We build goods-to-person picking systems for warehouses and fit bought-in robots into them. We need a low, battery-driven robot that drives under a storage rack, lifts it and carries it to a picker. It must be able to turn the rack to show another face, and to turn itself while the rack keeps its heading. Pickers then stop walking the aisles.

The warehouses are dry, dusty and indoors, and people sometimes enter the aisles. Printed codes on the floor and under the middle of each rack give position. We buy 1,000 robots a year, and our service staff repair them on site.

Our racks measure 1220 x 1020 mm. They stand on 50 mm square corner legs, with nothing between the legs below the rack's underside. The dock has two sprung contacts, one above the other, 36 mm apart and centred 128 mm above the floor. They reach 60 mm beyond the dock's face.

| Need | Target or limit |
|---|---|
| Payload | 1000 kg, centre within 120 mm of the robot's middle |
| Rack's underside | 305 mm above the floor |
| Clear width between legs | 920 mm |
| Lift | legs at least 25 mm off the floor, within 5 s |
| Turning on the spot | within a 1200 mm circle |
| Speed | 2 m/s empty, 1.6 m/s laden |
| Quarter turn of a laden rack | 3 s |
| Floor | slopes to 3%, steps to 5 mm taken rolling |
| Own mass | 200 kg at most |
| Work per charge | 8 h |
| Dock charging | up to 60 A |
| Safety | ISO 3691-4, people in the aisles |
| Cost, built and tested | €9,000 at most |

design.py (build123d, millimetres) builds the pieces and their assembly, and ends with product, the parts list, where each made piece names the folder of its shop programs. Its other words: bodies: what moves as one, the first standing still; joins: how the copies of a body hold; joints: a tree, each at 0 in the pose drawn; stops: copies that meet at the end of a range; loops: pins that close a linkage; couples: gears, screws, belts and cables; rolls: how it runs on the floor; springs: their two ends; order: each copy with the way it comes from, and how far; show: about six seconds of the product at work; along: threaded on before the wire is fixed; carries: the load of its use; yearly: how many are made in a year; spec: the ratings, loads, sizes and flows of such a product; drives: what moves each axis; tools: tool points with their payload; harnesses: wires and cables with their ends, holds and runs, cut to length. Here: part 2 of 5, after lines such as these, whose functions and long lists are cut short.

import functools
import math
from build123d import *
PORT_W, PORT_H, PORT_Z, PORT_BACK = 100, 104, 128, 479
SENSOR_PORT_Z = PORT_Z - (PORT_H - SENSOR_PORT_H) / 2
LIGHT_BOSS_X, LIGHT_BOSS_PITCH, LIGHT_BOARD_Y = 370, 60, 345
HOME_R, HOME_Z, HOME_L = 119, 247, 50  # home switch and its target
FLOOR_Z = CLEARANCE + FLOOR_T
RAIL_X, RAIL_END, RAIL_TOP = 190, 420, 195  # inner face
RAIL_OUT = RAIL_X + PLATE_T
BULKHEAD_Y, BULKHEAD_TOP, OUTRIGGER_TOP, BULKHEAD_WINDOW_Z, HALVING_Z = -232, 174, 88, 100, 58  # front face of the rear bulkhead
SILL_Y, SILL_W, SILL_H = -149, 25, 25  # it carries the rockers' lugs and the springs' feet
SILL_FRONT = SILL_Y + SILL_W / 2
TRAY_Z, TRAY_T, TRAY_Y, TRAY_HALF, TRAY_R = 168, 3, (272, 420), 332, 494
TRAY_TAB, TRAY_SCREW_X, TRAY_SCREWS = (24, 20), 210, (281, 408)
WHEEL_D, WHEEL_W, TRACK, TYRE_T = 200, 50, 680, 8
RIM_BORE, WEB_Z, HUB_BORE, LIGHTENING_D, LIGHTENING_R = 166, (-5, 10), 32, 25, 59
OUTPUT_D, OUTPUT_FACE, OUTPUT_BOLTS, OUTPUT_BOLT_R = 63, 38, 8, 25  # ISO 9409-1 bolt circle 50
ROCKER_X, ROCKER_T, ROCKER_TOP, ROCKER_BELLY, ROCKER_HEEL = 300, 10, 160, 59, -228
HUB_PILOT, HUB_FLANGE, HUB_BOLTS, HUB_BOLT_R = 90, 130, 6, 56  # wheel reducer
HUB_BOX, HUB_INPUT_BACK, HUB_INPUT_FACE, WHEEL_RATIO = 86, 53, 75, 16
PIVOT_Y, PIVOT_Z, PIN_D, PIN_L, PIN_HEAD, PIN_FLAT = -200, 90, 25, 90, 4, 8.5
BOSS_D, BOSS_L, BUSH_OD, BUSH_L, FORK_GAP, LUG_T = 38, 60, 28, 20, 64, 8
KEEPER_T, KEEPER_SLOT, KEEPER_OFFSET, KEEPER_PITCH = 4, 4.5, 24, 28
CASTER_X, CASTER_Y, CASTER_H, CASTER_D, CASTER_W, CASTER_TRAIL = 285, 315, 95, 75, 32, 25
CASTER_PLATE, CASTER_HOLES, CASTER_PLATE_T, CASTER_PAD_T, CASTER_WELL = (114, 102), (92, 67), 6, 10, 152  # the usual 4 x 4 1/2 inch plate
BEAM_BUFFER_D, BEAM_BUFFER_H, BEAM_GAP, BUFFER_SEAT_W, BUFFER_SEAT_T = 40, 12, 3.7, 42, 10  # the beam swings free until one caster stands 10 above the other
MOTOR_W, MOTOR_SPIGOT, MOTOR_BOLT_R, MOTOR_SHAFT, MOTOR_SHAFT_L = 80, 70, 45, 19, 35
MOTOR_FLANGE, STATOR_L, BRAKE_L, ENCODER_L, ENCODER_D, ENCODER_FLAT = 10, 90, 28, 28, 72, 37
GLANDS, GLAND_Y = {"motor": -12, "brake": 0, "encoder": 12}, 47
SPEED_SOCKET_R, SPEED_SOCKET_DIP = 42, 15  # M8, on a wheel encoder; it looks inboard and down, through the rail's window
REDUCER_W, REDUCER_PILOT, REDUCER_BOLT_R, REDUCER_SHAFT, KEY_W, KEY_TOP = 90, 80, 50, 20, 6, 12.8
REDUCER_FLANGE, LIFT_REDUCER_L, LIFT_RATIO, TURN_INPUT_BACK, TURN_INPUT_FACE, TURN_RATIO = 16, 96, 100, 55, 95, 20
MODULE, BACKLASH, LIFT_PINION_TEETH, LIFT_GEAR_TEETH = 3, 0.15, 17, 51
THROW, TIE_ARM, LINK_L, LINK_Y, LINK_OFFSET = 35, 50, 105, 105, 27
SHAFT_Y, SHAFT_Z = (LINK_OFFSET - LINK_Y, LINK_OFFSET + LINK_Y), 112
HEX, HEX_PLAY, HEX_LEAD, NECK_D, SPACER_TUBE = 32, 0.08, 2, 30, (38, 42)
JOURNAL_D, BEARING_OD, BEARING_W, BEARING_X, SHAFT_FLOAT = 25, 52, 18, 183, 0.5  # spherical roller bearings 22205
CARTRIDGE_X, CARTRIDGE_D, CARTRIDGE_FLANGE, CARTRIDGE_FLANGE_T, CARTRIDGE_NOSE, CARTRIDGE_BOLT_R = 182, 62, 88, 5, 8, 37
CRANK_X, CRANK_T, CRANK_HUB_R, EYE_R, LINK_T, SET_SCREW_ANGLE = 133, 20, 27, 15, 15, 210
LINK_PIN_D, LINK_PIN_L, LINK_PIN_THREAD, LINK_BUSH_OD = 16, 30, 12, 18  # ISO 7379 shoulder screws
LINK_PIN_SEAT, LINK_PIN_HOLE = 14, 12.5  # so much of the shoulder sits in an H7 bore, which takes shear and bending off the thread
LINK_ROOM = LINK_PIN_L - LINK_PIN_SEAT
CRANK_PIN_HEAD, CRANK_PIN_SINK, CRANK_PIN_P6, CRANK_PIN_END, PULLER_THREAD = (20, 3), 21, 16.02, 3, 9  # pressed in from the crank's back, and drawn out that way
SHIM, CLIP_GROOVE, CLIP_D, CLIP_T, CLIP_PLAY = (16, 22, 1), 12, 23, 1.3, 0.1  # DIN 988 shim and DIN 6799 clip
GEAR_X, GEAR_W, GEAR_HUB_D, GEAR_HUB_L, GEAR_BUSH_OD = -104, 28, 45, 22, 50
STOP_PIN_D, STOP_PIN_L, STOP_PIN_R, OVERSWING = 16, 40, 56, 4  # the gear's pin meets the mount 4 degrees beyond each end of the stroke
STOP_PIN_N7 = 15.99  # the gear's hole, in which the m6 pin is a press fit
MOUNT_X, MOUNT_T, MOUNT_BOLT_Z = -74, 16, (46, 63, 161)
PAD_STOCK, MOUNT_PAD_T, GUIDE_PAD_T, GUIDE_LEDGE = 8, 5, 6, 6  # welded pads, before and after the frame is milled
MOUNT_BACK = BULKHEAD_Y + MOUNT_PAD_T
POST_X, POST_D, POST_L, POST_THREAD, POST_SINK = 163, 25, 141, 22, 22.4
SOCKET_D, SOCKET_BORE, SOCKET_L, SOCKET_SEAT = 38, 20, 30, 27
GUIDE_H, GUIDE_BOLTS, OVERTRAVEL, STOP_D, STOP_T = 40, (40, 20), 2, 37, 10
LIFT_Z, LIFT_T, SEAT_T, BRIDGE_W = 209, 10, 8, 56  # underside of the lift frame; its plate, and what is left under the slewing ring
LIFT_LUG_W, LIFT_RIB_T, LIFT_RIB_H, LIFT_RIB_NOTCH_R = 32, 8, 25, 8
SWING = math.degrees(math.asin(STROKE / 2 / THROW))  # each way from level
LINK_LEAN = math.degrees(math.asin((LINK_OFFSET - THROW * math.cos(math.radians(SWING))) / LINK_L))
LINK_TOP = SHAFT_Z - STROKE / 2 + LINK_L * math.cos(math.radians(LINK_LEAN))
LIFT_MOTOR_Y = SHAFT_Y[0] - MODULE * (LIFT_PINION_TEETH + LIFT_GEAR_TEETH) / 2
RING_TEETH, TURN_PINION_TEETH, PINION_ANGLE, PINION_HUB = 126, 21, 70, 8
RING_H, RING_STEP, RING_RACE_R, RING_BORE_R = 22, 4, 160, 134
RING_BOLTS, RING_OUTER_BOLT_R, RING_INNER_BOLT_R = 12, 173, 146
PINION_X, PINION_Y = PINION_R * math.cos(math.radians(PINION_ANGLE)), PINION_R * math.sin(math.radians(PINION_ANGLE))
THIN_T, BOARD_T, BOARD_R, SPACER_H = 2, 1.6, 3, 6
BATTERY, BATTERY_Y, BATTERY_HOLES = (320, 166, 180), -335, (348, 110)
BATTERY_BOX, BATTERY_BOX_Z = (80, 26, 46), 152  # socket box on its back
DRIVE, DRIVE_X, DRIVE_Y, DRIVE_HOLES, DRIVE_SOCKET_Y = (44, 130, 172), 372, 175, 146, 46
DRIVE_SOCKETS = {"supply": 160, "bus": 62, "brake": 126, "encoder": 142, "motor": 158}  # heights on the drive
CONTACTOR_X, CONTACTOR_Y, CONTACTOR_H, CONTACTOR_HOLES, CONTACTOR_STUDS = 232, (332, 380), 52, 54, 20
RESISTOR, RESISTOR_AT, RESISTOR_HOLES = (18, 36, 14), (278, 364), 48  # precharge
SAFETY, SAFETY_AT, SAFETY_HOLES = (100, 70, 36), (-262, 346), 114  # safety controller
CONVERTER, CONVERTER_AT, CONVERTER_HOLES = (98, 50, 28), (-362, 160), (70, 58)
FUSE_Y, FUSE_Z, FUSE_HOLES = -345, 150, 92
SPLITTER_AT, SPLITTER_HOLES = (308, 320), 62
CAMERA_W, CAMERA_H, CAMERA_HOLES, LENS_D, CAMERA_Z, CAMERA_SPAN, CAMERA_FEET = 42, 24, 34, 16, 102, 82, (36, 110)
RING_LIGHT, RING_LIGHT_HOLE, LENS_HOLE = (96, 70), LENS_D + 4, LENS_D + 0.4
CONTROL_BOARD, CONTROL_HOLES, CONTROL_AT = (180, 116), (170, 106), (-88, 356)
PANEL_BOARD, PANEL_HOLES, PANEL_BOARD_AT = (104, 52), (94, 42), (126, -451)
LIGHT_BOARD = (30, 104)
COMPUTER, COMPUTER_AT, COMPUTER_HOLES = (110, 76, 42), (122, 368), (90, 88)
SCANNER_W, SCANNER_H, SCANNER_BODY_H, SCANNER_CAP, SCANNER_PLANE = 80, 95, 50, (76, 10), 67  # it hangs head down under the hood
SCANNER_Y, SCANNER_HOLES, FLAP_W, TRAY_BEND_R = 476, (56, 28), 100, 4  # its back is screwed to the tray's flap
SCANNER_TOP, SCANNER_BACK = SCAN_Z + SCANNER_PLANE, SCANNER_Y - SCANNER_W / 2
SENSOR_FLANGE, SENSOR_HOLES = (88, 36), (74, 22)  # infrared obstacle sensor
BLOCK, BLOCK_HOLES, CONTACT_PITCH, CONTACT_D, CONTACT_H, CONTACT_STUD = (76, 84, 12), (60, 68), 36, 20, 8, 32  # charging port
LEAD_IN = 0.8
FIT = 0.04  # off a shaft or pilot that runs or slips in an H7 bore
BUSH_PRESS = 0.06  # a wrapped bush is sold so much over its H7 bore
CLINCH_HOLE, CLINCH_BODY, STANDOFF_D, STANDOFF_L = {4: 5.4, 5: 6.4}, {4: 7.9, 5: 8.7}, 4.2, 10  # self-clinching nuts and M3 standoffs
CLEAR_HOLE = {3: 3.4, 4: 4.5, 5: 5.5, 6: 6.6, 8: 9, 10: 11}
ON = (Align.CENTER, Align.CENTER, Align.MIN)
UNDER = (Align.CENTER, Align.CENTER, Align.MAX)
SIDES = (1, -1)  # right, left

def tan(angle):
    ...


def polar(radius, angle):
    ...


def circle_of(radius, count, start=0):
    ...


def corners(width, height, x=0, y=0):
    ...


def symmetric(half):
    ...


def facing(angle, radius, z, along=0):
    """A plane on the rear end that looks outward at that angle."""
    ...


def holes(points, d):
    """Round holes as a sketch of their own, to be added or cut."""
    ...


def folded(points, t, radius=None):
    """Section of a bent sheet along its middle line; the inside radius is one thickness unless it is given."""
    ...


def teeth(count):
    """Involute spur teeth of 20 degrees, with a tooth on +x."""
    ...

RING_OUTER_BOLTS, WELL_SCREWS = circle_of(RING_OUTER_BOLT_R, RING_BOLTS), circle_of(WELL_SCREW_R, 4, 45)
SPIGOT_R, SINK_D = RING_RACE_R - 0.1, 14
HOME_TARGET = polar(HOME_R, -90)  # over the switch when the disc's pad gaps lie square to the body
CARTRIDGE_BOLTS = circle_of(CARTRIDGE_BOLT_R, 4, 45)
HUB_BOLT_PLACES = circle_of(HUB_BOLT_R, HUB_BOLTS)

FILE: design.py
def make_pivot_pin():
    """z = 0 is the lug's outer face; the keeper lies in the slot."""
    with BuildPart() as pin:
        with Locations((0, 0, KEEPER_T + PIN_HEAD)):
            Cylinder((PIN_D - FIT) / 2, PIN_L, align=UNDER)  # f7
        chamfer(pin.edges().filter_by(GeomType.CIRCLE), LEAD_IN)
        with Locations((0, -PIN_FLAT, KEEPER_T / 2)):
            Box(PIN_D, PIN_D, KEEPER_SLOT, align=(Align.CENTER, Align.MAX, Align.CENTER), mode=Mode.SUBTRACT)
    return pin.part


KEEPER_HOLES = [(s * KEEPER_PITCH / 2, -KEEPER_OFFSET) for s in SIDES]


def make_keeper():
    with BuildPart() as keeper:
        with BuildSketch():
            with Locations((0, -PIN_FLAT - 0.2)):
                RectangleRounded(KEEPER_PITCH + 20, 25, 3, align=(Align.CENTER, Align.MAX))
            add(holes(KEEPER_HOLES, CLEAR_HOLE[6]), mode=Mode.SUBTRACT)
        extrude(amount=KEEPER_T)
    return keeper.part


def make_bush(bore, outside, length):
    """Wrapped steel bush with a PTFE lining."""
    with BuildPart() as bush:
        Cylinder((outside + BUSH_PRESS) / 2, length, align=ON)
        chamfer(bush.edges().filter_by(GeomType.CIRCLE), 1, tan(20), reference=bush.faces().filter_by(GeomType.CYLINDER)[0])
        Hole(bore / 2)
        chamfer(bush.edges().filter_by(GeomType.CIRCLE).filter_by(lambda e: abs(e.radius - bore / 2) < 0.01), (outside - bore) / 10)
        with Locations((0, -outside / 2)):  # the joint
            Box(0.1 + 0.008 * outside, outside, 3 * length, mode=Mode.SUBTRACT)
    return bush.part


def make_flanged_bush(bore, outside, length, flange):
    with BuildPart() as bush:
        Cylinder((outside + BUSH_PRESS) / 2, length, align=UNDER)
        chamfer(bush.edges().group_by(Axis.Z)[0], 0.4)
        Cylinder(flange / 2, (outside - bore) / 2, align=ON)
        Hole(bore / 2)
    return bush.part


def make_beam_buffer():
    with BuildPart() as buffer:
        Cylinder(BEAM_BUFFER_D / 2, BEAM_BUFFER_H, align=ON)
        fillet(buffer.edges().group_by(Axis.Z)[-1], 2)
        Cylinder(8 / 2, 8, align=UNDER)
    return buffer.part


def make_caster_plate():
    """The caster's plate and fork are drawn standing on the floor, about the swivel axis."""
    with BuildPart() as plate:
        with BuildSketch(Plane.XY.offset(CASTER_H)):
            RectangleRounded(*CASTER_PLATE, 10)
            add(holes(corners(*CASTER_HOLES), CLEAR_HOLE[8]), mode=Mode.SUBTRACT)
        extrude(amount=-CASTER_PLATE_T)
        with BuildSketch(Plane.XZ):  # inner race of the swivel
            Polygon((0, 90), (0, 80), (28, 80), (28, 83), (24, 83), (24, 90), align=None)
        revolve(axis=Axis.Z)
    return plate.part


def make_caster_fork():
    with BuildPart() as fork:
        with BuildSketch(Plane.XZ):  # outer race
            Polygon((0, 77), (36, 77), (38, 80), (38, 88.95), (24.05, 88.95), (24.05, 83.05), (28.05, 83.05), (28.05, 79.95), (0, 79.95), align=None)
        revolve(axis=Axis.Z)
        with BuildSketch(Plane.YZ) as leg:
            Polygon((-32, 78), (-CASTER_TRAIL - 15, 23), (-CASTER_TRAIL + 12, 23), (26, 78), align=None)
            fillet(leg.vertices().group_by(Axis.Y)[0], 12)
            add(holes([(-CASTER_TRAIL, CASTER_D / 2)], 15.1), mode=Mode.SUBTRACT)
        extrude(amount=6.8, both=True)
    return fork.part


def make_caster_wheels():
    half = 7 + CASTER_W
    with BuildPart() as wheels:
        with Locations(*[(0, 0, s * (half - CASTER_W / 2)) for s in SIDES]):
            Cylinder(CASTER_D / 2, CASTER_W)
        fillet(wheels.edges().filter_by(GeomType.CIRCLE), 3)
        with Locations(*[(0, 0, s * half) for s in SIDES]):
            Cylinder(26, 6, mode=Mode.SUBTRACT)
        Cylinder(15 / 2, 2 * half - 1)
    return wheels.part


HUB_SEAT = ROCKER_X + OUTPUT_FACE - TRACK / 2  # where the reducer's flange meets the hub


def make_wheel_hub():
    """+z is outboard."""
    with BuildPart() as hub:
        Cylinder(WHEEL_D / 2 - TYRE_T, WHEEL_W)
        for z, align in zip(WEB_Z, (UNDER, ON)):
            with Locations((0, 0, z)):
                Cylinder(RIM_BORE / 2, WHEEL_W, align=align, mode=Mode.SUBTRACT)
        with Locations((0, 0, HUB_SEAT)):
            Cylinder(OUTPUT_D / 2, WHEEL_W, align=UNDER, mode=Mode.SUBTRACT)  # H7 pilot
        rims = hub.edges().filter_by(GeomType.CIRCLE)
        chamfer([e for e in rims if abs(e.arc_center.Z) == WHEEL_W / 2 and e.radius == RIM_BORE / 2 or e.arc_center.Z == WEB_Z[0] and e.radius == OUTPUT_D / 2], LEAD_IN)
        Hole(HUB_BORE / 2)
        with PolarLocations(OUTPUT_BOLT_R, OUTPUT_BOLTS):
            Hole(CLEAR_HOLE[6] / 2)
        with PolarLocations(LIGHTENING_R, 6):
            Hole(LIGHTENING_D / 2)
    return hub.part


def make_tyre():
    with BuildPart() as tyre:
        with BuildSketch(Plane.XZ) as tread:
            bore, shoulder = WHEEL_D / 2 - TYRE_T, WHEEL_D / 2 - 0.5  # the slight crown is the draft
            Polygon((bore, -WHEEL_W / 2), (shoulder, -WHEEL_W / 2), (WHEEL_D / 2, 0), (shoulder, WHEEL_W / 2), (bore, WHEEL_W / 2), align=None)
            fillet(tread.vertices().group_by(Axis.X)[1], 3)
        revolve(axis=Axis.Z)
    return tyre.part


# ---------------------------------------------------------------- Servos and reducers
MOTOR_BOLTS, REDUCER_BOLTS = circle_of(MOTOR_BOLT_R, 4, 45), circle_of(REDUCER_BOLT_R, 4, 45)
LIFT_FLANGE_H, LIFT_BOLTS = 106, corners(*polar(2 * REDUCER_BOLT_R, 70))  # above and below the case, where a driver reaches them from the motor's side


def motor_section():
    with BuildSketch(mode=Mode.PRIVATE) as outline:
        Rectangle(MOTOR_W, MOTOR_W)
        with Locations(*corners(MOTOR_W, MOTOR_W)):  # room for the screws and their key
            RectangleRounded(29, 29, 6, mode=Mode.SUBTRACT)
    return outline.sketch


def make_servo_stator():
    """The flange's face is z = 0; the leads leave the hood on +y toward the tail."""
    with BuildPart() as stator:
        with BuildSketch():
            RectangleRounded(MOTOR_W, MOTOR_W, 5)
            add(holes(MOTOR_BOLTS, CLEAR_HOLE[6]), mode=Mode.SUBTRACT)
        extrude(amount=-MOTOR_FLANGE)
        extrude(motor_section(), -STATOR_L)
        Cylinder((MOTOR_SPIGOT - FIT) / 2, 3, align=ON)
        with Locations((0, GLAND_Y, 20 - STATOR_L)):
            Box(36, 14, 24)
        with Locations(*[(x, GLAND_Y, -STATOR_L) for x in GLANDS.values()]):
            Cylinder(5.5, 8, align=ON)
        Hole((MOTOR_SHAFT + 0.1) / 2)
        with Locations((0, 0, -STATOR_L / 2)):
            Cylinder(22.5, 56.2, mode=Mode.SUBTRACT)
    return stator.part


def make_servo_rotor():
    with BuildPart() as rotor:
        Cylinder(MOTOR_SHAFT / 2, MOTOR_SHAFT_L, align=ON)
        chamfer(rotor.edges().group_by(Axis.Z)[-1], 1)
        Cylinder(MOTOR_SHAFT / 2, STATOR_L - 1, align=UNDER)
        Cylinder(10 / 2, STATOR_L + BRAKE_L + 15, align=UNDER)
        with Locations((0, 0, -STATOR_L / 2)):
            Cylinder(22, 56)
        with BuildSketch(Plane.YZ):  # DIN 6885 key
            with Locations((0, MOTOR_SHAFT_L - 15)):
                SlotOverall(25, KEY_W - 0.02, rotation=90)
        extrude(amount=MOTOR_SHAFT / 2 + 2.5)
    return rotor.part


def make_servo_brake():
    with BuildPart() as brake:
        with BuildSketch(Plane.XY.offset(-STATOR_L)):
            add(motor_section())
            Circle(5.5, mode=Mode.SUBTRACT)
        extrude(amount=-BRAKE_L)
    return brake.part


def make_servo_encoder():
    with BuildPart() as encoder:
        Cylinder(ENCODER_D / 2, ENCODER_L, align=UNDER)
        fillet(encoder.edges().group_by(Axis.Z)[0], 3)
        Box(26, ENCODER_FLAT, ENCODER_L - 4, align=(Align.CENTER, Align.MIN, Align.MAX))
        Cylinder(5.5, 16, align=UNDER, mode=Mode.SUBTRACT)
    return encoder.part


SPEED_SOCKET = facing(SPEED_SOCKET_DIP - 90, SPEED_SOCKET_R, -ENCODER_L / 2)


def make_wheel_encoder():
    """It has a flat for a tie mount on each side of its socket, and is turned to suit either wheel."""
    with BuildPart() as encoder:
        with Locations(Location(), Rot(0, 0, 2 * SPEED_SOCKET_DIP - 180)):
            add(make_servo_encoder())
        with Locations(SPEED_SOCKET):
            Cylinder(8 / 2, 10, align=UNDER)
    return encoder.part


def input_socket():
    """What a reducer's input face leaves free: spigot, clamping hub and four tapped holes."""
    with BuildPart(mode=Mode.PRIVATE) as socket:
        Cylinder(MOTOR_SPIGOT / 2, 3.5, align=ON)
        Cylinder(17.05, 41.05, align=ON)
        with Locations((0, 0, 24)):
            Cylinder(20.05, 8.1)
        with Locations(*MOTOR_BOLTS):
            Cylinder(6 / 2, 13, align=ON)
    return socket.part


def make_reducer_input(reach):
    """The keyed hub for the servo's shaft, with the first pinion's shank; drawn like the servo."""
    with BuildPart() as hub:
        with Locations((0, 0, 24)):
            Cylinder(8, reach - 24, align=ON)
            Cylinder(17, 34)
            Cylinder(20, 8)
        with BuildSketch():
            Circle(MOTOR_SHAFT / 2)
            Rectangle(MOTOR_SHAFT / 2 + 2.8, KEY_W, align=(Align.MIN, Align.CENTER))
        extrude(amount=MOTOR_SHAFT_L + 1, mode=Mode.SUBTRACT)
    return hub.part


WHEEL_INPUT = Plane((HUB_INPUT_FACE, 0, -HUB_INPUT_BACK), (0, 0, 1), (-1, 0, 0))
LIFT_INPUT = Plane.XY.offset(-LIFT_REDUCER_L)
TURN_INPUT = Plane((-TURN_INPUT_FACE, 0, -TURN_INPUT_BACK), (0, 1, 0), (1, 0, 0))


def make_wheel_reducer():
    """z = 0 seats on the rocker; the servo lies along +x."""
    with BuildPart() as case:
        Cylinder(HUB_FLANGE / 2, 10, align=UNDER)
        with Locations(*HUB_BOLT_PLACES):
            Hole(8 / 2)
        Cylinder((HUB_PILOT - FIT) / 2, OUTPUT_FACE - 6, align=ON)
        chamfer(case.edges().group_by(Axis.Z)[-1], 1)
        with BuildSketch(Plane.XY.offset(-10)):
            RectangleRounded(HUB_BOX, HUB_BOX, 14)
        extrude(amount=-HUB_BOX)
        with BuildSketch(WHEEL_INPUT):
            RectangleRounded(MOTOR_W, MOTOR_W, 5)
        extrude(amount=15)
        with Locations(WHEEL_INPUT):
            Cylinder(38, 40, align=ON)
            Cylinder(8.5, HUB_INPUT_FACE, align=ON, mode=Mode.SUBTRACT)
        Cylinder(13, HUB_INPUT_BACK + 12, align=UNDER, mode=Mode.SUBTRACT)
        add(input_socket().moved(WHEEL_INPUT.location), mode=Mode.SUBTRACT)
        Cylinder((OUTPUT_D + 0.06) / 2, OUTPUT_FACE, align=ON, mode=Mode.SUBTRACT)
        with Locations((0, 0, 16)):  # output bearings
            Cylinder(38.05, 16.1, mode=Mode.SUBTRACT)
    return case.part


def make_wheel_flange():
    with BuildPart() as flange:
        with Locations((0, 0, OUTPUT_FACE)):
            Cylinder((OUTPUT_D - FIT) / 2, OUTPUT_FACE - 1, align=UNDER)
            chamfer(flange.edges().group_by(Axis.Z)[-1], 0.8)
            Hole(31.5 / 2, 6)
            with PolarLocations(OUTPUT_BOLT_R, OUTPUT_BOLTS):
                Hole(6 / 2, 12)
        with Locations((0, 0, 16)):
            Cylinder(38, 16)
            Cylinder(12.5, HUB_INPUT_BACK + 26, align=UNDER)
    return flange.part


def reducer_head(height=REDUCER_W):
    """Output flange of the lift's and the turntable's reducer, with its face at z = 0."""
    with BuildPart(mode=Mode.PRIVATE) as head:
        with BuildSketch():
            RectangleRounded(REDUCER_W, height, 6)
        extrude(amount=-REDUCER_FLANGE)
        Cylinder((REDUCER_PILOT - FIT) / 2, 3, align=ON)
        chamfer(head.edges().group_by(Axis.Z)[-1], 0.5)
    return head.part


def make_lift_reducer():
    with BuildPart() as case:
        add(reducer_head(LIFT_FLANGE_H))
        with Locations(*LIFT_BOLTS):
            Hole(CLEAR_HOLE[6] / 2)
        with Locations((0, 0, -REDUCER_FLANGE)):
            Cylinder(REDUCER_W / 2 - 1, LIFT_REDUCER_L - 31, align=UNDER)
        with BuildSketch(LIFT_INPUT):
            RectangleRounded(MOTOR_W, MOTOR_W, 5)
        extrude(amount=15)
        add(input_socket().moved(LIFT_INPUT.location), mode=Mode.SUBTRACT)
        Hole(12.55)
        with Locations((0, 0, -28)):  # planet carrier
            Cylinder(30.05, 12.1, mode=Mode.SUBTRACT)
    return case.part


def make_turn_reducer():
    with BuildPart() as case:
        add(reducer_head())
        with Locations(*REDUCER_BOLTS):
            Hole(6 / 2, 14)
        with BuildSketch(Plane.XY.offset(-REDUCER_FLANGE)):
            RectangleRounded(HUB_BOX, HUB_BOX, 14)
        extrude(amount=-MOTOR_W)
        with BuildSketch(TURN_INPUT):
            RectangleRounded(MOTOR_W, MOTOR_W, 5)
        extrude(amount=15)
        with Locations(TURN_INPUT):
            Cylinder(38, 60, align=ON)
            Cylinder(8.5, TURN_INPUT_FACE, align=ON, mode=Mode.SUBTRACT)
        add(input_socket().moved(TURN_INPUT.location), mode=Mode.SUBTRACT)
        Hole(12.55, TURN_INPUT_BACK + 12)
        with Locations((0, 0, -28)):  # bevel wheel
            Cylinder(30.05, 12.1, mode=Mode.SUBTRACT)
    return case.part


def make_reducer_shaft(inside, shoulder, tip):
    """An output shaft with its carrier and key."""
    with BuildPart() as shaft:
        Cylinder((REDUCER_SHAFT - 0.02) / 2, tip, align=ON)
        chamfer(shaft.edges().group_by(Axis.Z)[-1], 0.8)
        with Locations((0, 0, shoulder)):
            Cylinder(12.5, shoulder + inside, align=UNDER)
        with Locations((0, 0, -28)):
            Cylinder(30, 12)
        with BuildSketch(Plane.YZ):
            with Locations((0, (shoulder + tip) / 2)):
                SlotOverall(tip - shoulder - 2, KEY_W - 0.02, rotation=90)
        extrude(amount=KEY_TOP - 0.3)
        with Locations((0, 0, tip)):
            Hole(6 / 2, 16)
        with Locations((0, 0, -inside)):  # room for the sun pinion
            Hole(8.5, 16)
    return shaft.part


# ---------------------------------------------------------------- Lift
HEX_HALF, HEX_CORNERS = CRANK_X + CRANK_T, HEX / math.cos(math.radians(30))
JOURNAL_END, JOURNAL_M5 = BEARING_X + BEARING_W, JOURNAL_D + 0.02
DIMPLE_D, DIMPLE_DEPTH, DIMPLES = 8.2, 2, [s * (CRANK_X + CRANK_T / 2) for s in SIDES]  # for the cranks' set screws
STOP_PIN_AT, GEAR_HOLES = (-STOP_PIN_R, 0), [(THROW + 2, 0), *(polar(47, s * a) for s in SIDES for a in (45, 90, 135))]  # the first lets the crank pin out
PINION_W, PINION_RECESS = GEAR_W + 2, (26, 6)
SPACER_PLAY = 0.3
SPACERS = {"shaft": (SPACER_PLAY - CRANK_X, CRANK_X), "long": (GEAR_X + GEAR_W + GEAR_HUB_L + SPACER_PLAY, CRANK_X), "short": (-CRANK_X, GEAR_X - SPACER_PLAY)}  # from x, to x


def make_cross_shaft():
    with BuildPart(mode=Mode.PRIVATE) as bar:
        with BuildSketch():
            RegularPolygon(HEX / 2, 6, major_radius=False)
        extrude(amount=JOURNAL_END, both=True)
    with BuildPart() as shaft:
        with BuildSketch(Plane.ZX):
            end = [(JOURNAL_END, 0), (JOURNAL_END, JOURNAL_M5 / 2 - LEAD_IN), (JOURNAL_END - LEAD_IN, JOURNAL_M5 / 2), (BEARING_X, JOURNAL_M5 / 2), (BEARING_X, NECK_D / 2),
                   (HEX_HALF, NECK_D / 2), (HEX_HALF - HEX_LEAD, NECK_D / 2 + 2 * HEX_LEAD)]
            Polygon(*symmetric(end), align=None)
        revolve(axis=Axis.Z)
        add(bar.part, mode=Mode.INTERSECT)
        with Locations(*[set_screw_seat(z) for z in DIMPLES]):
            Hole(DIMPLE_D / 2, DIMPLE_DEPTH)
    return shaft.part


def spacer_tube(name):
    start, end = SPACERS[name]
    return make_ring(*SPACER_TUBE, end - start)


def make_shaft_spacer():
    return spacer_tube("shaft")


def make_long_gear_spacer():
    return spacer_tube("long")


def make_short_gear_spacer():
    return spacer_tube("short")


CARTRIDGE_L, CARTRIDGE_DEPTH, CARTRIDGE_LIP = RAIL_OUT - CARTRIDGE_X, JOURNAL_END + SHAFT_FLOAT - CARTRIDGE_X, 46


def make_bearing_cartridge():
    """z = 0 seats on the rail's outer face; the lip stops the bearing's outer ring."""
    with BuildPart() as cartridge:
        Cylinder(CARTRIDGE_FLANGE / 2, CARTRIDGE_FLANGE_T, align=ON)
        Cylinder(CARTRIDGE_D / 2, CARTRIDGE_NOSE, align=ON)
        Cylinder((CARTRIDGE_D - FIT) / 2, CARTRIDGE_L, align=UNDER)
        with Locations((0, 0, -CARTRIDGE_L)):
            Hole(BEARING_OD / 2, CARTRIDGE_DEPTH)  # H7
        chamfer(cartridge.edges().group_by(Axis.Z)[0] + cartridge.edges().group_by(Axis.Z)[-1], LEAD_IN)
        Hole(CARTRIDGE_LIP / 2)
        with Locations(*CARTRIDGE_BOLTS):
            Hole(CLEAR_HOLE[6] / 2)
    return cartridge.part


def make_bearing_ring(face, play):
    """The inner ring of a shaft bearing, or with play its outer ring with the rollers and shields."""
    track = [(17 + play, 0), (20 + play, BEARING_W / 2), (17 + play, BEARING_W)]
    with BuildPart() as ring:
        with BuildSketch(Plane.XZ) as section:
            Polygon(*[(face / 2, 0), *track, (face / 2, BEARING_W)][::-1 if play else 1], align=None)
            chamfer(section.vertices().filter_by(lambda v: abs(v.X - face / 2) < 0.01), 1)
        revolve(axis=Axis.Z)
    return ring.part


def make_ring(bore, outside, height):
    """A washer, spacer or sleeve."""
    with BuildPart() as ring:
        Cylinder(outside / 2, height, align=ON)
        Hole(bore / 2)
    return ring.part


def set_screw_seat(z):
    return Plane((*polar(HEX / 2, SET_SCREW_ANGLE), z), z_dir=(*polar(1, SET_SCREW_ANGLE), 0))


def bell_crank(hand):
    """The link's pin lies on +x, the tie rod's on +y; both go in from the face toward the robot's middle."""
    pins = [(THROW, 0), (0, TIE_ARM)]
    crank_pin, tie_pin = (Plane((*pin, CRANK_T * (hand < 0)), z_dir=(0, 0, -hand)) for pin in pins)
    with BuildPart() as crank:
        with BuildSketch() as side:
            Circle(CRANK_HUB_R)
            for pin in pins:
                SlotCenterPoint((pin[0] / 2, pin[1] / 2), pin, 2 * EYE_R)
            fillet(side.vertices().filter_by(lambda v: abs(math.hypot(v.X, v.Y) - CRANK_HUB_R) < 0.01 and min(v.X, v.Y) < 0), 10)
            Polygon((0, 0), (THROW, EYE_R), (EYE_R, TIE_ARM), align=None)
            RegularPolygon((HEX + HEX_PLAY) / 2, 6, major_radius=False, mode=Mode.SUBTRACT)
        extrude(amount=CRANK_T)
        with Locations(crank_pin):
            CounterBoreHole(LINK_PIN_D / 2, CRANK_PIN_SINK / 2, CRANK_PIN_HEAD[1])  # H7
        with Locations(tie_pin):
            CounterBoreHole(LINK_PIN_HOLE / 2, LINK_PIN_D / 2, LINK_PIN_SEAT)  # H7
        with Locations(crank_pin.offset(-CRANK_PIN_HEAD[1]), tie_pin):
            Cone(LINK_PIN_D / 2, LINK_PIN_D / 2 + LEAD_IN / 2, LEAD_IN / 2, align=UNDER, mode=Mode.SUBTRACT)
        with Locations(set_screw_seat(CRANK_T / 2)):
            Cylinder(8 / 2, CRANK_HUB_R, align=ON, mode=Mode.SUBTRACT)
    return crank.part


def make_crank():
    return bell_crank(1)


def make_left_crank():
    return bell_crank(-1)


CLIP_Z = LINK_ROOM + SHIM[2]
CRANK_PIN_TIP = CLIP_Z + CLIP_T + CLIP_PLAY + CRANK_PIN_END


def make_crank_pin():
    """z = 0 is the crank's outer face; the head lies flush in its back, and is tapped for a puller."""
    with BuildPart() as pin:
        Cylinder(CRANK_PIN_P6 / 2, CRANK_T, align=UNDER)
        Cylinder((LINK_PIN_D - FIT) / 2, CRANK_PIN_TIP, align=ON)  # f7
        chamfer(pin.edges().group_by(Axis.Z)[-1], LEAD_IN)
        with Locations(Plane((0, 0, -CRANK_T), z_dir=(0, 0, -1))):
            Cylinder(CRANK_PIN_HEAD[0] / 2, CRANK_PIN_HEAD[1], align=UNDER)
            Hole(6 / 2, PULLER_THREAD)
            Hole(5 / 2, PULLER_THREAD + 2)
        with BuildSketch(Plane.XY.offset(CLIP_Z)):
            Circle(LINK_PIN_D)
            Circle(CLIP_GROOVE / 2, mode=Mode.SUBTRACT)
        extrude(amount=CLIP_T + CLIP_PLAY, mode=Mode.SUBTRACT)
    return pin.part


def make_pin_clip():
    with BuildPart() as clip:
        with BuildSketch():
            Circle(CLIP_D / 2)
            Circle(CLIP_GROOVE / 2, mode=Mode.SUBTRACT)
            Rectangle(CLIP_D, 0.8 * CLIP_GROOVE, align=(Align.MIN, Align.CENTER), mode=Mode.SUBTRACT)
        extrude(amount=CLIP_T)
    return clip.part


def make_lift_link():
    """From the crank's pin up +y; it is hollowed where it passes the shaft at the bottom of the stroke."""
    with BuildPart() as link:
        with BuildSketch() as side:
            SlotCenterPoint((0, LINK_L / 2), (0, LINK_L), 2 * EYE_R)
            with Locations(polar(THROW, SWING - LINK_LEAN)):
                Circle(HEX / 2 + 3, mode=Mode.SUBTRACT)
            fillet(side.vertices().filter_by(lambda v: 1 < v.Y < LINK_L - 1), 6)
            add(holes([(0, 0), (0, LINK_L)], LINK_BUSH_OD), mode=Mode.SUBTRACT)  # H7
        extrude(amount=LINK_T)
        chamfer(link.edges().filter_by(GeomType.CIRCLE).filter_by(lambda e: e.radius == LINK_BUSH_OD / 2).group_by(Axis.Z)[-1], 0.5)
    return link.part


def make_tie_rod():
    """Its bar lies below the eyes, and clears the shafts from stop to stop."""
    eyes, back = [(0, 0), (2 * LINK_Y, 0)], -2
    with BuildPart() as rod:
        with BuildSketch() as side:
            with Locations((0, back)):
                Rectangle(2 * LINK_Y, EYE_R + back, align=(Align.MIN, Align.MAX))
            add(holes(eyes, 2 * EYE_R))
            fillet(side.vertices().filter_by(lambda v: abs(v.Y - back) < 0.01), 10)
            add(holes(eyes, LINK_BUSH_OD), mode=Mode.SUBTRACT)  # H7
        extrude(amount=LINK_T)
        chamfer(rod.edges().filter_by(GeomType.CIRCLE).filter_by(lambda e: e.radius == LINK_BUSH_OD / 2).group_by(Axis.Z)[-1], 0.5)
    return rod.part


def make_shoulder_screw(d, length, size):
    """ISO 7379; the shoulder seats at z = 0."""
    head, head_h, key, thread_l = {12: (18, 9, 6, 16), 16: (24, 11, 8, 18)}[d]
    with BuildPart() as pin:
        Cylinder((d - FIT) / 2, length, align=ON)
        Cylinder(size / 2, thread_l, align=UNDER)
        with Locations((0, 0, length)):
            Cylinder(head / 2, head_h, align=ON)
        chamfer(pin.edges().group_by(Axis.Z)[0] + pin.edges().group_by(Axis.Z)[-1], 1)
        with BuildSketch(pin.faces().sort_by(Axis.Z)[-1]):
            RegularPolygon(key / 2, 6, major_radius=False)
        extrude(amount=1 - key, mode=Mode.SUBTRACT)
    return pin.part


def make_stop_pin():
    with BuildPart() as pin:
        Cylinder(STOP_PIN_D / 2, STOP_PIN_L, align=ON)  # m6
        chamfer(pin.edges().filter_by(GeomType.CIRCLE), STOP_PIN_D / 10)
    return pin.part


def make_lift_gear():
    with BuildPart() as gear:
        extrude(teeth(LIFT_GEAR_TEETH), GEAR_W, (0, 0, 1))
        Cylinder((GEAR_HUB_D - FIT) / 2, GEAR_W + GEAR_HUB_L, align=ON)  # f7, it runs in the mount
        chamfer(gear.edges().group_by(Axis.Z)[-1], LEAD_IN)
        with BuildSketch():
            RegularPolygon((HEX + HEX_PLAY) / 2, 6, major_radius=False)
            add(holes(GEAR_HOLES, LIGHTENING_D))
            add(holes([STOP_PIN_AT], STOP_PIN_N7))
        extrude(amount=GEAR_W + GEAR_HUB_L, mode=Mode.SUBTRACT)
    return gear.part


def keyed_bore():
    with BuildSketch(mode=Mode.PRIVATE) as bore:
        Circle(REDUCER_SHAFT / 2)  # H7
        Rectangle(KEY_TOP, KEY_W, align=(Align.MIN, Align.CENTER))
    return bore.sketch


def make_lift_pinion():
    with BuildPart() as pinion:
        extrude(teeth(LIFT_PINION_TEETH), PINION_W, (0, 0, 1))
        extrude(keyed_bore(), PINION_W, mode=Mode.SUBTRACT)
        Cone(REDUCER_SHAFT / 2 + 0.5, REDUCER_SHAFT / 2 - 0.5, 1, align=ON, mode=Mode.SUBTRACT)
    return pinion.part

def make_turn_pinion():
    with BuildPart() as pinion:
        extrude(teeth(TURN_PINION_TEETH), RING_H, (0, 0, 1))
        Cylinder(SOCKET_D / 2, PINION_HUB, align=UNDER)
        extrude(keyed_bore(), RING_H, both=True, mode=Mode.SUBTRACT)
        with Locations((0, 0, RING_H)):
            Hole(PINION_RECESS[0] / 2, PINION_RECESS[1])
        with Locations((0, 0, -PINION_HUB)):
            Cone(REDUCER_SHAFT / 2 + 0.5, REDUCER_SHAFT / 2 - 0.5, 1, align=ON, mode=Mode.SUBTRACT)
    return pinion.part


MOUNT_HALF, MOUNT_LOW, BLIND_TAP = 66, 36, 16
MOUNT_TOP, MOUNT_HORN = SHAFT_Z + MOUNT_HALF, SHAFT_Y[0] + 25
STOP_TRACK_W = STOP_PIN_D + 1
MOUNT_NOSE_R = STOP_PIN_R - STOP_TRACK_W / 2
MOUNT_BORES = {(LIFT_MOTOR_Y, SHAFT_Z): REDUCER_PILOT, (SHAFT_Y[0], SHAFT_Z): GEAR_BUSH_OD}
LIFT_GUARD_FOLD, LIFT_GUARD_W = [(-48, -96), (-48, THIN_T / 2), (MOUNT_T / 2, THIN_T / 2)], 84
LIFT_GUARD_SCREWS, LIFT_GUARD_TAP = [(0, s * 8) for s in SIDES], 12


def make_lift_mount():
    """Drawn in the robot's y and z. It carries both gears of the pair; the gear's pin swings round its nose from horn to horn."""
    step_y, belly = SILL_Y - SILL_W / 2 - 7.5, FLOOR_Z + SILL_H + 4
    track = SWING + OVERSWING - math.degrees((STOP_TRACK_W - STOP_PIN_D) / 2 / STOP_PIN_R)
    with BuildPart() as mount:
        with BuildSketch() as side:
            Polygon((MOUNT_BACK, MOUNT_LOW), (step_y, MOUNT_LOW), (step_y, belly), (SILL_FRONT + 8, belly), (SILL_FRONT + 28, SHAFT_Z - MOUNT_HALF), (MOUNT_HORN, SHAFT_Z - MOUNT_HALF),
                    (MOUNT_HORN, MOUNT_TOP), (MOUNT_BACK, MOUNT_TOP), align=None)
            fillet(side.vertices().filter_by(lambda v: step_y - 1 < v.X < MOUNT_HORN - 1), 9)
            add(holes([(SHAFT_Y[0], SHAFT_Z)], 2 * MOUNT_NOSE_R))
            SlotArc(Edge.make_three_point_arc(*(Vector(SHAFT_Y[0], SHAFT_Z) + Vector(polar(STOP_PIN_R, s * track)) for s in (-1, 0, 1))), STOP_TRACK_W, mode=Mode.SUBTRACT)
            for centre, d in MOUNT_BORES.items():
                add(holes([centre], d), mode=Mode.SUBTRACT)  # H7
        extrude(amount=MOUNT_T)
        chamfer([edge for bore in mount.faces().sort_by(Axis.Z)[-1].inner_wires() for edge in bore.edges()], LEAD_IN)
        with Locations((LIFT_MOTOR_Y, SHAFT_Z)), Locations(*LIFT_BOLTS):
            Hole(6 / 2)
        with Locations(Plane.YZ.offset(MOUNT_BACK)), Locations(*[(z, MOUNT_T / 2) for z in MOUNT_BOLT_Z]):
            Hole(8 / 2, BLIND_TAP)
            Hole(6.8 / 2, BLIND_TAP + 3)
        with Locations(*[Plane((LIFT_MOTOR_Y + y, MOUNT_TOP, MOUNT_T / 2), z_dir=(0, 1, 0)) for _, y in LIFT_GUARD_SCREWS]):
            Hole(5 / 2, LIFT_GUARD_TAP)
            Hole(4.2 / 2, LIFT_GUARD_TAP + 2)
    return mount.part


MOUNT_PAD_W = MOUNT_T + 10


def make_mount_pad():
    """Drawn in the robot's x and z, about the mount's middle; z = 0 lies on the bulkhead."""
    with BuildPart() as pad:
        with BuildSketch():
            with Locations((0, MOUNT_LOW - 3)):
                RectangleRounded(MOUNT_PAD_W, BULKHEAD_TOP - MOUNT_LOW + 3, 4, align=(Align.CENTER, Align.MIN))
            add(holes([(0, z) for z in MOUNT_BOLT_Z], CLEAR_HOLE[8]), mode=Mode.SUBTRACT)
        extrude(amount=MOUNT_PAD_T)
    return pad.part


def make_lift_guard():
    """It lies on the mount's top, and covers the mesh from above and from the side."""
    with BuildPart() as guard:
        with BuildSketch(Plane.XZ):
            add(folded(LIFT_GUARD_FOLD, THIN_T))
        extrude(amount=LIFT_GUARD_W / 2, both=True)
        with Locations(*LIFT_GUARD_SCREWS):
            Hole(CLEAR_HOLE[5] / 2)
    return guard.part


GUIDE_BACK, GUIDE_W = RAIL_X - GUIDE_PAD_T - POST_X, 58


def make_guide_block():
    with BuildPart() as block:
        with BuildSketch() as top:
            with Locations((GUIDE_BACK, 0)):
                Rectangle(GUIDE_BACK + 22, GUIDE_W, align=(Align.MAX, Align.CENTER))
            fillet(top.vertices().group_by(Axis.X)[0], 20)
            Circle(BUSH_OD / 2, mode=Mode.SUBTRACT)  # H7
        extrude(amount=GUIDE_H)
        chamfer(block.edges().filter_by(GeomType.CIRCLE).filter_by(lambda e: e.radius == BUSH_OD / 2), LEAD_IN)
        with Locations(Plane.YZ.offset(GUIDE_BACK)), Locations(*corners(*GUIDE_BOLTS, 0, GUIDE_H / 2)):
            Hole(8 / 2, BLIND_TAP)
            Hole(6.8 / 2, BLIND_TAP + 3)
    return block.part


def make_guide_pad():
    """z = 0 lies on the rail; the guide block stands on the ledge at y = 0."""
    with BuildPart() as pad:
        Box(GUIDE_W, GUIDE_H, GUIDE_PAD_T, align=(Align.CENTER, Align.MIN, Align.MIN))
        chamfer(pad.edges().group_by(Axis.Z)[-1].sort_by(Axis.Y)[-1], LEAD_IN)
        Box(GUIDE_W, GUIDE_LEDGE, PAD_STOCK, align=(Align.CENTER, Align.MAX, Align.MIN))
        with Locations(*corners(*GUIDE_BOLTS, 0, GUIDE_H / 2)):
            Hole(CLEAR_HOLE[8] / 2)
    return pad.part


def make_guide_post():
    with BuildPart() as post:
        Cylinder((POST_D - FIT) / 2, POST_L)  # f7
        chamfer(post.edges().filter_by(GeomType.CIRCLE), LEAD_IN)
        with Locations(*[(0, 0, s * POST_L / 2) for s in SIDES]):
            Hole(10 / 2, POST_THREAD)
            Hole(8.5 / 2, POST_THREAD + 5)
    return post.part


def make_post_socket():
    """z = 0 is its open end; the post stops on the floor of the seat."""
    with BuildPart() as socket:
        Cylinder(SOCKET_D / 2, SOCKET_L, align=ON)
        Hole(POST_D / 2, SOCKET_SEAT)  # H7
        chamfer(socket.edges().group_by(Axis.Z)[0] + socket.edges().group_by(Axis.Z)[-1], LEAD_IN)
        Hole(SOCKET_BORE / 2)
    return socket.part


def make_stop_washer():
    return make_ring(CLEAR_HOLE[10], STOP_D, STOP_T)


CAMERA_SCREWS = corners(CAMERA_HOLES, CAMERA_HOLES)
RING_INNER_BOLTS = circle_of(RING_INNER_BOLT_R, RING_BOLTS, 180 / RING_BOLTS)
RING_SEAT_R, RING_SPIGOT_R = 176, RING_BORE_R - FIT
FIXTURE_HOLES, SPOT_FACE_D = circle_of(HOME_R, 4, 45), 12  # the plate is screwed down by them while it is milled
TURN_BOLTS = [(PINION_X + x, PINION_Y + y) for x, y in REDUCER_BOLTS]


def make_lift_plate():
    with BuildPart() as plate:
        with BuildSketch(mode=Mode.PRIVATE) as windows:
            Circle(HOME_R - 14)
            Rectangle(BRIDGE_W, 2 * HOME_R, mode=Mode.SUBTRACT)
            fillet(windows.vertices(), 10)
        with BuildSketch():
            RectangleRounded(2 * RAIL_X - 4, 2 * LINK_Y + 60, 24)
            Circle(RING_RACE_R + 4)
            with Locations((PINION_X, PINION_Y - 20)):  # ear for the turntable's drive
                RectangleRounded(106, 146, 12)
            add(windows.sketch, mode=Mode.SUBTRACT)
            for points, d in ((RING_INNER_BOLTS, 8), (CAMERA_SCREWS, CLEAR_HOLE[3]), ([(0, 0)], LENS_HOLE), ([HOME_TARGET], 12.5), (FIXTURE_HOLES + TURN_BOLTS, CLEAR_HOLE[6]),
                              ([(PINION_X, PINION_Y)], REDUCER_PILOT)):  # H7
                add(holes(points, d), mode=Mode.SUBTRACT)
        extrude(amount=LIFT_T)
        with BuildSketch(Plane.XZ):  # the slewing ring's seat, and the spigot that centres it
            Polygon((RING_SPIGOT_R, SEAT_T), (RING_SEAT_R, SEAT_T), (RING_SEAT_R, LIFT_T), (RING_SPIGOT_R - LEAD_IN / 2, LIFT_T), (RING_SPIGOT_R, LIFT_T - LEAD_IN / 2), align=None)
        revolve(axis=Axis.Z, mode=Mode.SUBTRACT)
        with Locations((0, 0, LIFT_T)), Locations(*TURN_BOLTS):
            Hole(SPOT_FACE_D / 2, LIFT_T - SEAT_T)
        with Locations(*[(s * POST_X, 0, SEAT_T) for s in SIDES]):
            CounterSinkHole(CLEAR_HOLE[10] / 2, POST_SINK / 2, counter_sink_angle=90)
    return plate.part


def make_lift_lug():
    with BuildPart() as lug:
        with BuildSketch():
            Circle(LIFT_LUG_W / 2)
            Rectangle(LIFT_LUG_W, LIFT_Z - LINK_TOP, align=(Align.CENTER, Align.MIN))
        extrude(amount=CRANK_T)
        with Locations((0, 0, CRANK_T)):
            CounterBoreHole(LINK_PIN_HOLE / 2, LINK_PIN_D / 2, LINK_PIN_SEAT)  # H7
            Cone(LINK_PIN_D / 2, LINK_PIN_D / 2 + LEAD_IN / 2, LEAD_IN / 2, align=UNDER, mode=Mode.SUBTRACT)
    return lug.part


def make_lift_rib():
    """Drawn in the robot's y and z; it spans from lug to lug under the slewing ring's seat."""
    with BuildPart() as rib:
        with BuildSketch():
            with Locations((0, LIFT_Z)):
                Rectangle(2 * LINK_Y - LIFT_LUG_W, LIFT_RIB_H, align=(Align.CENTER, Align.MAX))
            with Locations(*[(y, LIFT_Z) for x, y in RING_INNER_BOLTS if x > CRANK_X]):  # room for the tap under the ring's screws
                Circle(LIFT_RIB_NOTCH_R, mode=Mode.SUBTRACT)
        extrude(amount=LIFT_RIB_T)
    return rib.part


GUARD_FOLD, GUARD_H = symmetric([(45, 45), (45, -6)]), SEAT_T + RING_STEP + RING_H - LIFT_T


def make_gear_guard():
    with BuildPart() as guard:
        with BuildSketch():
            add(folded(GUARD_FOLD, THIN_T))
        extrude(amount=GUARD_H)
    return guard.part


def race(play):
    """The ball track between the slewing rings, as a ridge on the inner one."""
    r, z = RING_RACE_R - 0.5, (RING_H + RING_STEP) / 2
    return [(r + 5 * play, z - 4 + 4 * play), (r + 4 + play, z), (r + 5 * play, z + 4 - 4 * play)]


def make_slewing_inner_ring():
    with BuildPart() as ring:
        with BuildSketch(Plane.XZ):
            Polygon((RING_BORE_R, 0), (RING_RACE_R - 0.5, 0), *race(0), (RING_RACE_R - 0.5, RING_H), (RING_BORE_R, RING_H), align=None)
        revolve(axis=Axis.Z)
        with Locations((0, 0, RING_H)), Locations(*RING_INNER_BOLTS):
            CounterBoreHole(CLEAR_HOLE[8] / 2, SINK_D / 2, 10)
    return ring.part


def make_slewing_gear_ring():
    top = RING_STEP + RING_H
    with BuildPart() as ring:
        extrude(teeth(RING_TEETH).moved(Pos(0, 0, RING_STEP)), RING_H, (0, 0, 1))
        with BuildSketch(Plane.XZ):
            Polygon((0, 0), (RING_RACE_R, 0), *race(0.1), (RING_RACE_R, top), (0, top), align=None)
        revolve(axis=Axis.Z, mode=Mode.SUBTRACT)
        with Locations(*RING_OUTER_BOLTS):
            Hole(8 / 2)
    return ring.part


# ---------------------------------------------------------------- Electrics and their brackets
def pocket(seat, width, height, depth):
    """The hollow of a socket whose mouth lies on that plane."""
    with BuildPart(mode=Mode.PRIVATE) as hollow:
        with Locations(seat):
            Box(width + 0.4, height + 0.4, depth + 0.5, align=UNDER)
            if height > 8:  # a power socket's wall between its poles
                Box(1, height + 0.4, depth + 0.5, align=UNDER, mode=Mode.SUBTRACT)
    return hollow.part


BATTERY_TRAY_HALF = RAIL_X - 6
BATTERY_TRAY_FOLD = symmetric([(BATTERY[1] / 2 + 3.5, z) for z in (THIN_T / 2, 14)])


def make_battery_tray():
    with BuildPart() as tray:
        with BuildSketch(Plane.YZ):
            add(folded(BATTERY_TRAY_FOLD, THIN_T))
        extrude(amount=BATTERY_TRAY_HALF, both=True)
        with Locations(*corners(*BATTERY_HOLES)):
            Hole(CLEAR_HOLE[6] / 2)
    return tray.part


BATTERY_BOX_Y = -(BATTERY[1] + BATTERY_BOX[1]) / 2
BATTERY_SOCKETS = {"main": Plane((BATTERY_BOX[0] / 2, BATTERY_BOX_Y, BATTERY_BOX_Z), (0, 0, 1), (1, 0, 0)),
                   "dock": Plane((-BATTERY_BOX[0] / 2, BATTERY_BOX_Y, BATTERY_BOX_Z), (0, 0, 1), (-1, 0, 0)),
                   "cable": Plane((-22, BATTERY_BOX_Y, BATTERY_BOX_Z - BATTERY_BOX[2] / 2), (0, 1, 0), (0, 0, -1)),
                   "data": Plane((20, BATTERY_BOX_Y, BATTERY_BOX_Z - BATTERY_BOX[2] / 2), (1, 0, 0), (0, 0, -1))}


def make_battery():
    with BuildPart() as pack:
        with BuildSketch():
            RectangleRounded(*BATTERY[:2], 6)
        extrude(amount=BATTERY[2])
        fillet(pack.edges().group_by(Axis.Z)[-1], 3)
        with BuildSketch():  # feet
            RectangleRounded(BATTERY_HOLES[0] + 18, BATTERY_HOLES[1] + 24, 6)
            add(holes(corners(*BATTERY_HOLES), CLEAR_HOLE[6]), mode=Mode.SUBTRACT)
        extrude(amount=4)
        with Locations((0, BATTERY_BOX_Y, BATTERY_BOX_Z)):
            Box(*BATTERY_BOX)
        with Locations(*[(s * 110, 0, BATTERY[2]) for s in SIDES]):  # hand grips
            Box(30, 100, 36, mode=Mode.SUBTRACT)
        for name, size in (("main", (35.5, 16, 15)), ("dock", (35.5, 16, 15)), ("cable", (15.5, 8.2, 8)), ("data", (6.9, 6.9, 6))):
            add(pocket(BATTERY_SOCKETS[name], *size), mode=Mode.SUBTRACT)
    return pack.part


def drive_socket(name, channel):
    if name == "supply":
        return Plane((-2, channel * DRIVE[1] / 2, DRIVE_SOCKETS[name]), (0, 0, 1), (0, channel, 0))
    return Plane((-DRIVE[0] / 2, channel * DRIVE_SOCKET_Y, DRIVE_SOCKETS[name]), (0, 1, 0), (-1, 0, 0))


def make_servo_drive():
    """Two channels; the supply enters at either end, and the other sockets look along -x."""
    plugs = {"supply": (15.5, 8.2, 8), "bus": (12.9, 6.9, 6), "brake": (6.9, 3.9, 6), "encoder": (6.9, 6.9, 6), "motor": (19, 8, 8)}
    with BuildPart() as drive:
        Box(*DRIVE, align=ON)
        with Locations((DRIVE[0] / 2, 0, 10)), GridLocations(0, 10, 1, 12):  # fins
            Box(20, 6, DRIVE[2], align=ON, mode=Mode.SUBTRACT)
        with BuildSketch():
            RectangleRounded(DRIVE[0], DRIVE_HOLES + 14, 4)
            add(holes([(10, s * DRIVE_HOLES / 2) for s in SIDES], CLEAR_HOLE[5]), mode=Mode.SUBTRACT)
        extrude(amount=4)
        for name, size in plugs.items():
            for channel in SIDES:
                add(pocket(drive_socket(name, channel), *size), mode=Mode.SUBTRACT)
    return drive.part


def foot(pitch, width, d):
    with BuildSketch(mode=Mode.PRIVATE) as ears:
        SlotCenterToCenter(pitch, width, rotation=90)
        add(holes([(0, s * pitch / 2) for s in SIDES], CLEAR_HOLE[d]), mode=Mode.SUBTRACT)
    return ears.sketch


def make_contactor():
    with BuildPart() as contactor:
        Cylinder(20, CONTACTOR_H, align=ON)
        fillet(contactor.edges().group_by(Axis.Z)[-1], 2)
        extrude(foot(CONTACTOR_HOLES, 14, 4), 4)
        with Locations(*[(s * CONTACTOR_STUDS / 2, 0, CONTACTOR_H) for s in SIDES]):
            Cylinder(5 / 2, 10, align=ON)
    return contactor.part


def make_bus_bar():
    pitch = CONTACTOR_Y[1] - CONTACTOR_Y[0] - CONTACTOR_STUDS
    with BuildPart() as bar:
        extrude(foot(pitch, 14, 5), THIN_T)
    return bar.part


def make_precharge_resistor():
    with BuildPart() as resistor:
        Box(*RESISTOR, align=ON)
        with Locations(*[(s * RESISTOR[0] / 2, 0, z) for s in SIDES for z in (6, 10)]):  # fins
            Box(4, RESISTOR[1], 2, mode=Mode.SUBTRACT)
        extrude(foot(RESISTOR_HOLES, 12, 4), 4)
    return resistor.part


SAFETY_SOCKETS = {  # seat, and pins in each of its two rows
    "board": (Plane((SAFETY[0] / 2 - 12, 12, SAFETY[2]), (0, 1, 0), (0, 0, 1)), 11), "scanner": (Plane((22, SAFETY[1] / 2, 12), (1, 0, 0), (0, 1, 0)), 6),
    "speed": (Plane((SAFETY[0] / 2, -24, 28), (0, 1, 0), (1, 0, 0)), 4)}


def make_safety_controller():
    with BuildPart() as controller:
        with BuildSketch():
            RectangleRounded(*SAFETY[:2], 4)
        extrude(amount=SAFETY[2])
        extrude(foot(SAFETY_HOLES, 14, 4).rotate(Axis.Z, 90), 4)
        for seat, pins in SAFETY_SOCKETS.values():
            add(pocket(seat, 3 * pins + 0.9, 6.9, 6), mode=Mode.SUBTRACT)
    return controller.part


def make_converter():
    """z = 0 lies on the rail, which cools it; the wires enter its ends."""
    with BuildPart() as converter:
        Box(*CONVERTER, align=ON)
        with Locations((0, 0, CONVERTER[2])), GridLocations(8, 0, 11, 1):  # fins
            Box(4, CONVERTER[1], 12, mode=Mode.SUBTRACT)
        with BuildSketch():
            RectangleRounded(CONVERTER_HOLES[0] + 12, CONVERTER_HOLES[1] + 10, 3)
            add(holes(corners(*CONVERTER_HOLES), CLEAR_HOLE[4]), mode=Mode.SUBTRACT)
        extrude(amount=4)
    return converter.part


SPLITTER = (36, 48, 36)


def make_branch_fuse_block():
    with BuildPart() as block:
        Box(*SPLITTER, align=ON)
        extrude(foot(SPLITTER_HOLES, 14, 4), 4)
        with Locations((0, 0, SPLITTER[2])), GridLocations(0, 16, 1, 2):  # blade fuses
            Box(19, 5, 8, align=ON)
    return block.part


FUSE_BLOCK = (76, 34, 36)


def make_main_fuse_block():
    """z = 0 lies on the rail; the wires enter its ends."""
    with BuildPart() as block:
        Box(*FUSE_BLOCK, align=ON)
        extrude(foot(FUSE_HOLES, 14, 5).rotate(Axis.Z, 90), 4)
        with Locations((0, 0, FUSE_BLOCK[2])):  # lid over the fuses
            Box(56, 26, 6, align=ON)
    return block.part


BRIDGE_FOLD = symmetric([(CAMERA_SPAN / 2, CAMERA_Z - FLOOR_Z - THIN_T / 2), (CAMERA_SPAN / 2, THIN_T / 2), (CAMERA_FEET[1] / 2 + 8, THIN_T / 2)])


def make_camera_bridge():
    with BuildPart() as bridge:
        with BuildSketch(Plane.YZ):
            add(folded(BRIDGE_FOLD, THIN_T))
        extrude(amount=BRIDGE_W / 2, both=True)
        for points, d in ((CAMERA_SCREWS, CLEAR_HOLE[3]), (corners(*CAMERA_FEET), CLEAR_HOLE[4]), ([(0, 0)], LENS_HOLE)):
            with Locations(*points):
                Hole(d / 2)
    return bridge.part


CAMERA_SOCKET = Plane((-CAMERA_W / 2, 0, -CAMERA_H / 2 - 4), (0, 1, 0), (-1, 0, 0))


def make_camera():
    """It seats at z = 0 and looks along +z."""
    with BuildPart() as camera:
        with BuildSketch():
            RectangleRounded(CAMERA_W, CAMERA_W, 3)
        extrude(amount=-CAMERA_H)
        Cylinder(LENS_D / 2, 22, align=ON)
        chamfer(camera.edges().group_by(Axis.Z)[-1], 1)
        with Locations(*CAMERA_SCREWS):
            Hole(3 / 2, 8)
        add(pocket(CAMERA_SOCKET, 8.4, 2.6, 6.5), mode=Mode.SUBTRACT)
    return camera.part


def make_ring_light_board():
    with BuildPart() as board:
        add(bare_board(RING_LIGHT, CAMERA_SCREWS))
        Hole(RING_LIGHT_HOLE / 2)
    return board.part


def bare_board(size, points):
    with BuildPart(mode=Mode.PRIVATE) as board:
        with BuildSketch():
            RectangleRounded(*size, BOARD_R)
            add(holes(points, 3.2), mode=Mode.SUBTRACT)
        extrude(amount=BOARD_T)
    return board.part


CONTROL_SCREWS = corners(*CONTROL_HOLES) + [(0, 0)]
LIGHT_SCREWS = [(-4, s * LIGHT_BOSS_PITCH / 2) for s in SIDES]


def make_control_board():
    return bare_board(CONTROL_BOARD, CONTROL_SCREWS)


def make_panel_board():
    return bare_board(PANEL_BOARD, corners(*PANEL_HOLES))


def make_light_board():
    return bare_board(LIGHT_BOARD, LIGHT_SCREWS)


CONTROL_PLACES = [(CONTROL_AT[0] + x, CONTROL_AT[1] + y) for x, y in CONTROL_SCREWS]
COMPUTER_PLACES = corners(*COMPUTER_HOLES, *COMPUTER_AT)
SWITCHGEAR_PLACES = [(x + s * dx / 2, y + s * dy / 2) for (x, y), dx, dy in (
    *(((CONTACTOR_X, y), CONTACTOR_HOLES, 0) for y in CONTACTOR_Y), (SPLITTER_AT, 0, SPLITTER_HOLES), (RESISTOR_AT, 0, RESISTOR_HOLES), (SAFETY_AT, SAFETY_HOLES, 0)) for s in SIDES]
SCANNER_SCREWS = corners(*SCANNER_HOLES, 0, SCANNER_BODY_H / 2)  # across its back, and from its base
FLAP_HOLES = [(x, SCANNER_TOP - z) for x, z in SCANNER_SCREWS]
FLAP_ROOT = TRAY_Y[1] + 6
FLAP_FOLD = [(TRAY_Y[1], TRAY_T / 2), (SCANNER_BACK - TRAY_T / 2, TRAY_T / 2), (SCANNER_BACK - TRAY_T / 2, SCANNER_TOP - TRAY_Z)]
TRAY_PLACES = [(s * TRAY_SCREW_X, y) for s in SIDES for y in TRAY_SCREWS]
WHEEL_TIE, SCANNER_TIE = (288, 260), (-186, 438)  # on fingers of the tray


def tray_deck():
    with BuildSketch(mode=Mode.PRIVATE) as deck:
        with Locations((0, TRAY_Y[0])):
            Rectangle(2 * TRAY_HALF, TRAY_Y[1] - TRAY_Y[0], align=(Align.CENTER, Align.MIN))
        Circle(TRAY_R, mode=Mode.INTERSECT)
        with Locations((0, FLAP_ROOT)):
            Rectangle(FLAP_W, 20, align=(Align.CENTER, Align.MAX))
        fillet(deck.vertices().filter_by(lambda v: v.Y < FLAP_ROOT - 1), 5)
        with Locations(*[(s * WHEEL_TIE[0], TRAY_Y[0]) for s in SIDES]):
            SlotCenterToCenter(2 * (TRAY_Y[0] - WHEEL_TIE[1]), 28, rotation=90)
        SlotCenterPoint((SCANNER_TIE[0], TRAY_Y[1]), SCANNER_TIE, 28)
        for points, d in ((CONTROL_PLACES, STANDOFF_D), (COMPUTER_PLACES + SWITCHGEAR_PLACES, CLINCH_HOLE[4]), (TRAY_PLACES, CLEAR_HOLE[6])):
            add(holes(points, d), mode=Mode.SUBTRACT)
    return deck.sketch


def make_tray():
    """It lies on the rails and the beam's cheeks; its wings carry the switchgear and the safety controller, its flap the scanner."""
    with BuildPart() as tray:
        extrude(tray_deck(), TRAY_T, (0, 0, 1))
        with BuildSketch(Plane.YZ):
            add(folded(FLAP_FOLD, TRAY_T, TRAY_BEND_R))
        extrude(amount=FLAP_W / 2, both=True)
        with Locations(Plane((0, SCANNER_BACK, -TRAY_Z), (1, 0, 0), (0, -1, 0))), Locations(*FLAP_HOLES):
            Hole(CLEAR_HOLE[5] / 2)
    return tray.part


COMPUTER_SOCKETS = {"up camera": Plane((-30, -COMPUTER[1] / 2, 26), (1, 0, 0), (0, -1, 0)), "down camera": Plane((0, -COMPUTER[1] / 2, 26), (1, 0, 0), (0, -1, 0)),
                    "supply": Plane((-COMPUTER[0] / 2, -10, 30), (0, 1, 0), (-1, 0, 0))}
AERIAL_SEATS = [Plane((x, COMPUTER[1] / 2, 32), z_dir=(0, 1, 0)) for x in (-32, 30)]


def make_computer():
    with BuildPart() as computer:
        Box(*COMPUTER, align=ON)
        with Locations((0, 0, COMPUTER[2])), GridLocations(8, 0, 13, 1):  # fins
            Box(4, COMPUTER[1], 8, mode=Mode.SUBTRACT)
        with BuildSketch():
            RectangleRounded(COMPUTER[0], COMPUTER_HOLES[1] + 12, 3)
            add(holes(corners(*COMPUTER_HOLES), CLEAR_HOLE[4]), mode=Mode.SUBTRACT)
        extrude(amount=4)
        for name, seat in COMPUTER_SOCKETS.items():
            add(pocket(seat, *((12, 4.5, 12) if "camera" in name else (6.9, 6.9, 6))), mode=Mode.SUBTRACT)
        with Locations(*AERIAL_SEATS):
            Cylinder(6.35 / 2, 7, align=ON)  # SMA
    return computer.part


def make_aerial():
    with BuildPart() as aerial:
        Cone(5, 4, 50, align=ON)
        fillet(aerial.edges().group_by(Axis.Z)[-1], 3)
        Hole(6.35 / 2, 8)
    return aerial.part


def make_laser_scanner():
    """Drawn standing on its base, with its back toward -y."""
    cap_d, cap_h = SCANNER_CAP
    with BuildPart() as scanner:
        with BuildSketch():
            RectangleRounded(SCANNER_W, SCANNER_W, 8)
        extrude(amount=SCANNER_BODY_H)
        with Locations((0, 0, SCANNER_BODY_H)):  # its own monitored window
            Cone(cap_d / 2 - 9, cap_d / 2 - 2, SCANNER_H - SCANNER_BODY_H - cap_h, align=ON)
        with Locations((0, 0, SCANNER_H)):
            Cylinder(cap_d / 2, cap_h, align=UNDER)
        fillet(scanner.edges().group_by(Axis.Z)[-1], 3)
        with Locations(Plane.XZ.offset(SCANNER_W / 2)), Locations(*SCANNER_SCREWS):
            Hole(5 / 2, 10)
    return scanner.part


BLOCK_SCREWS, SENSOR_SCREWS = corners(*BLOCK_HOLES), corners(*SENSOR_HOLES)
PORT_NUTS = [corners(*BLOCK_HOLES, 0, PORT_Z - FLOOR_Z), corners(*SENSOR_HOLES, 0, SENSOR_PORT_Z - FLOOR_Z)]
CONTACTS = [(0, s * CONTACT_PITCH / 2) for s in SIDES]
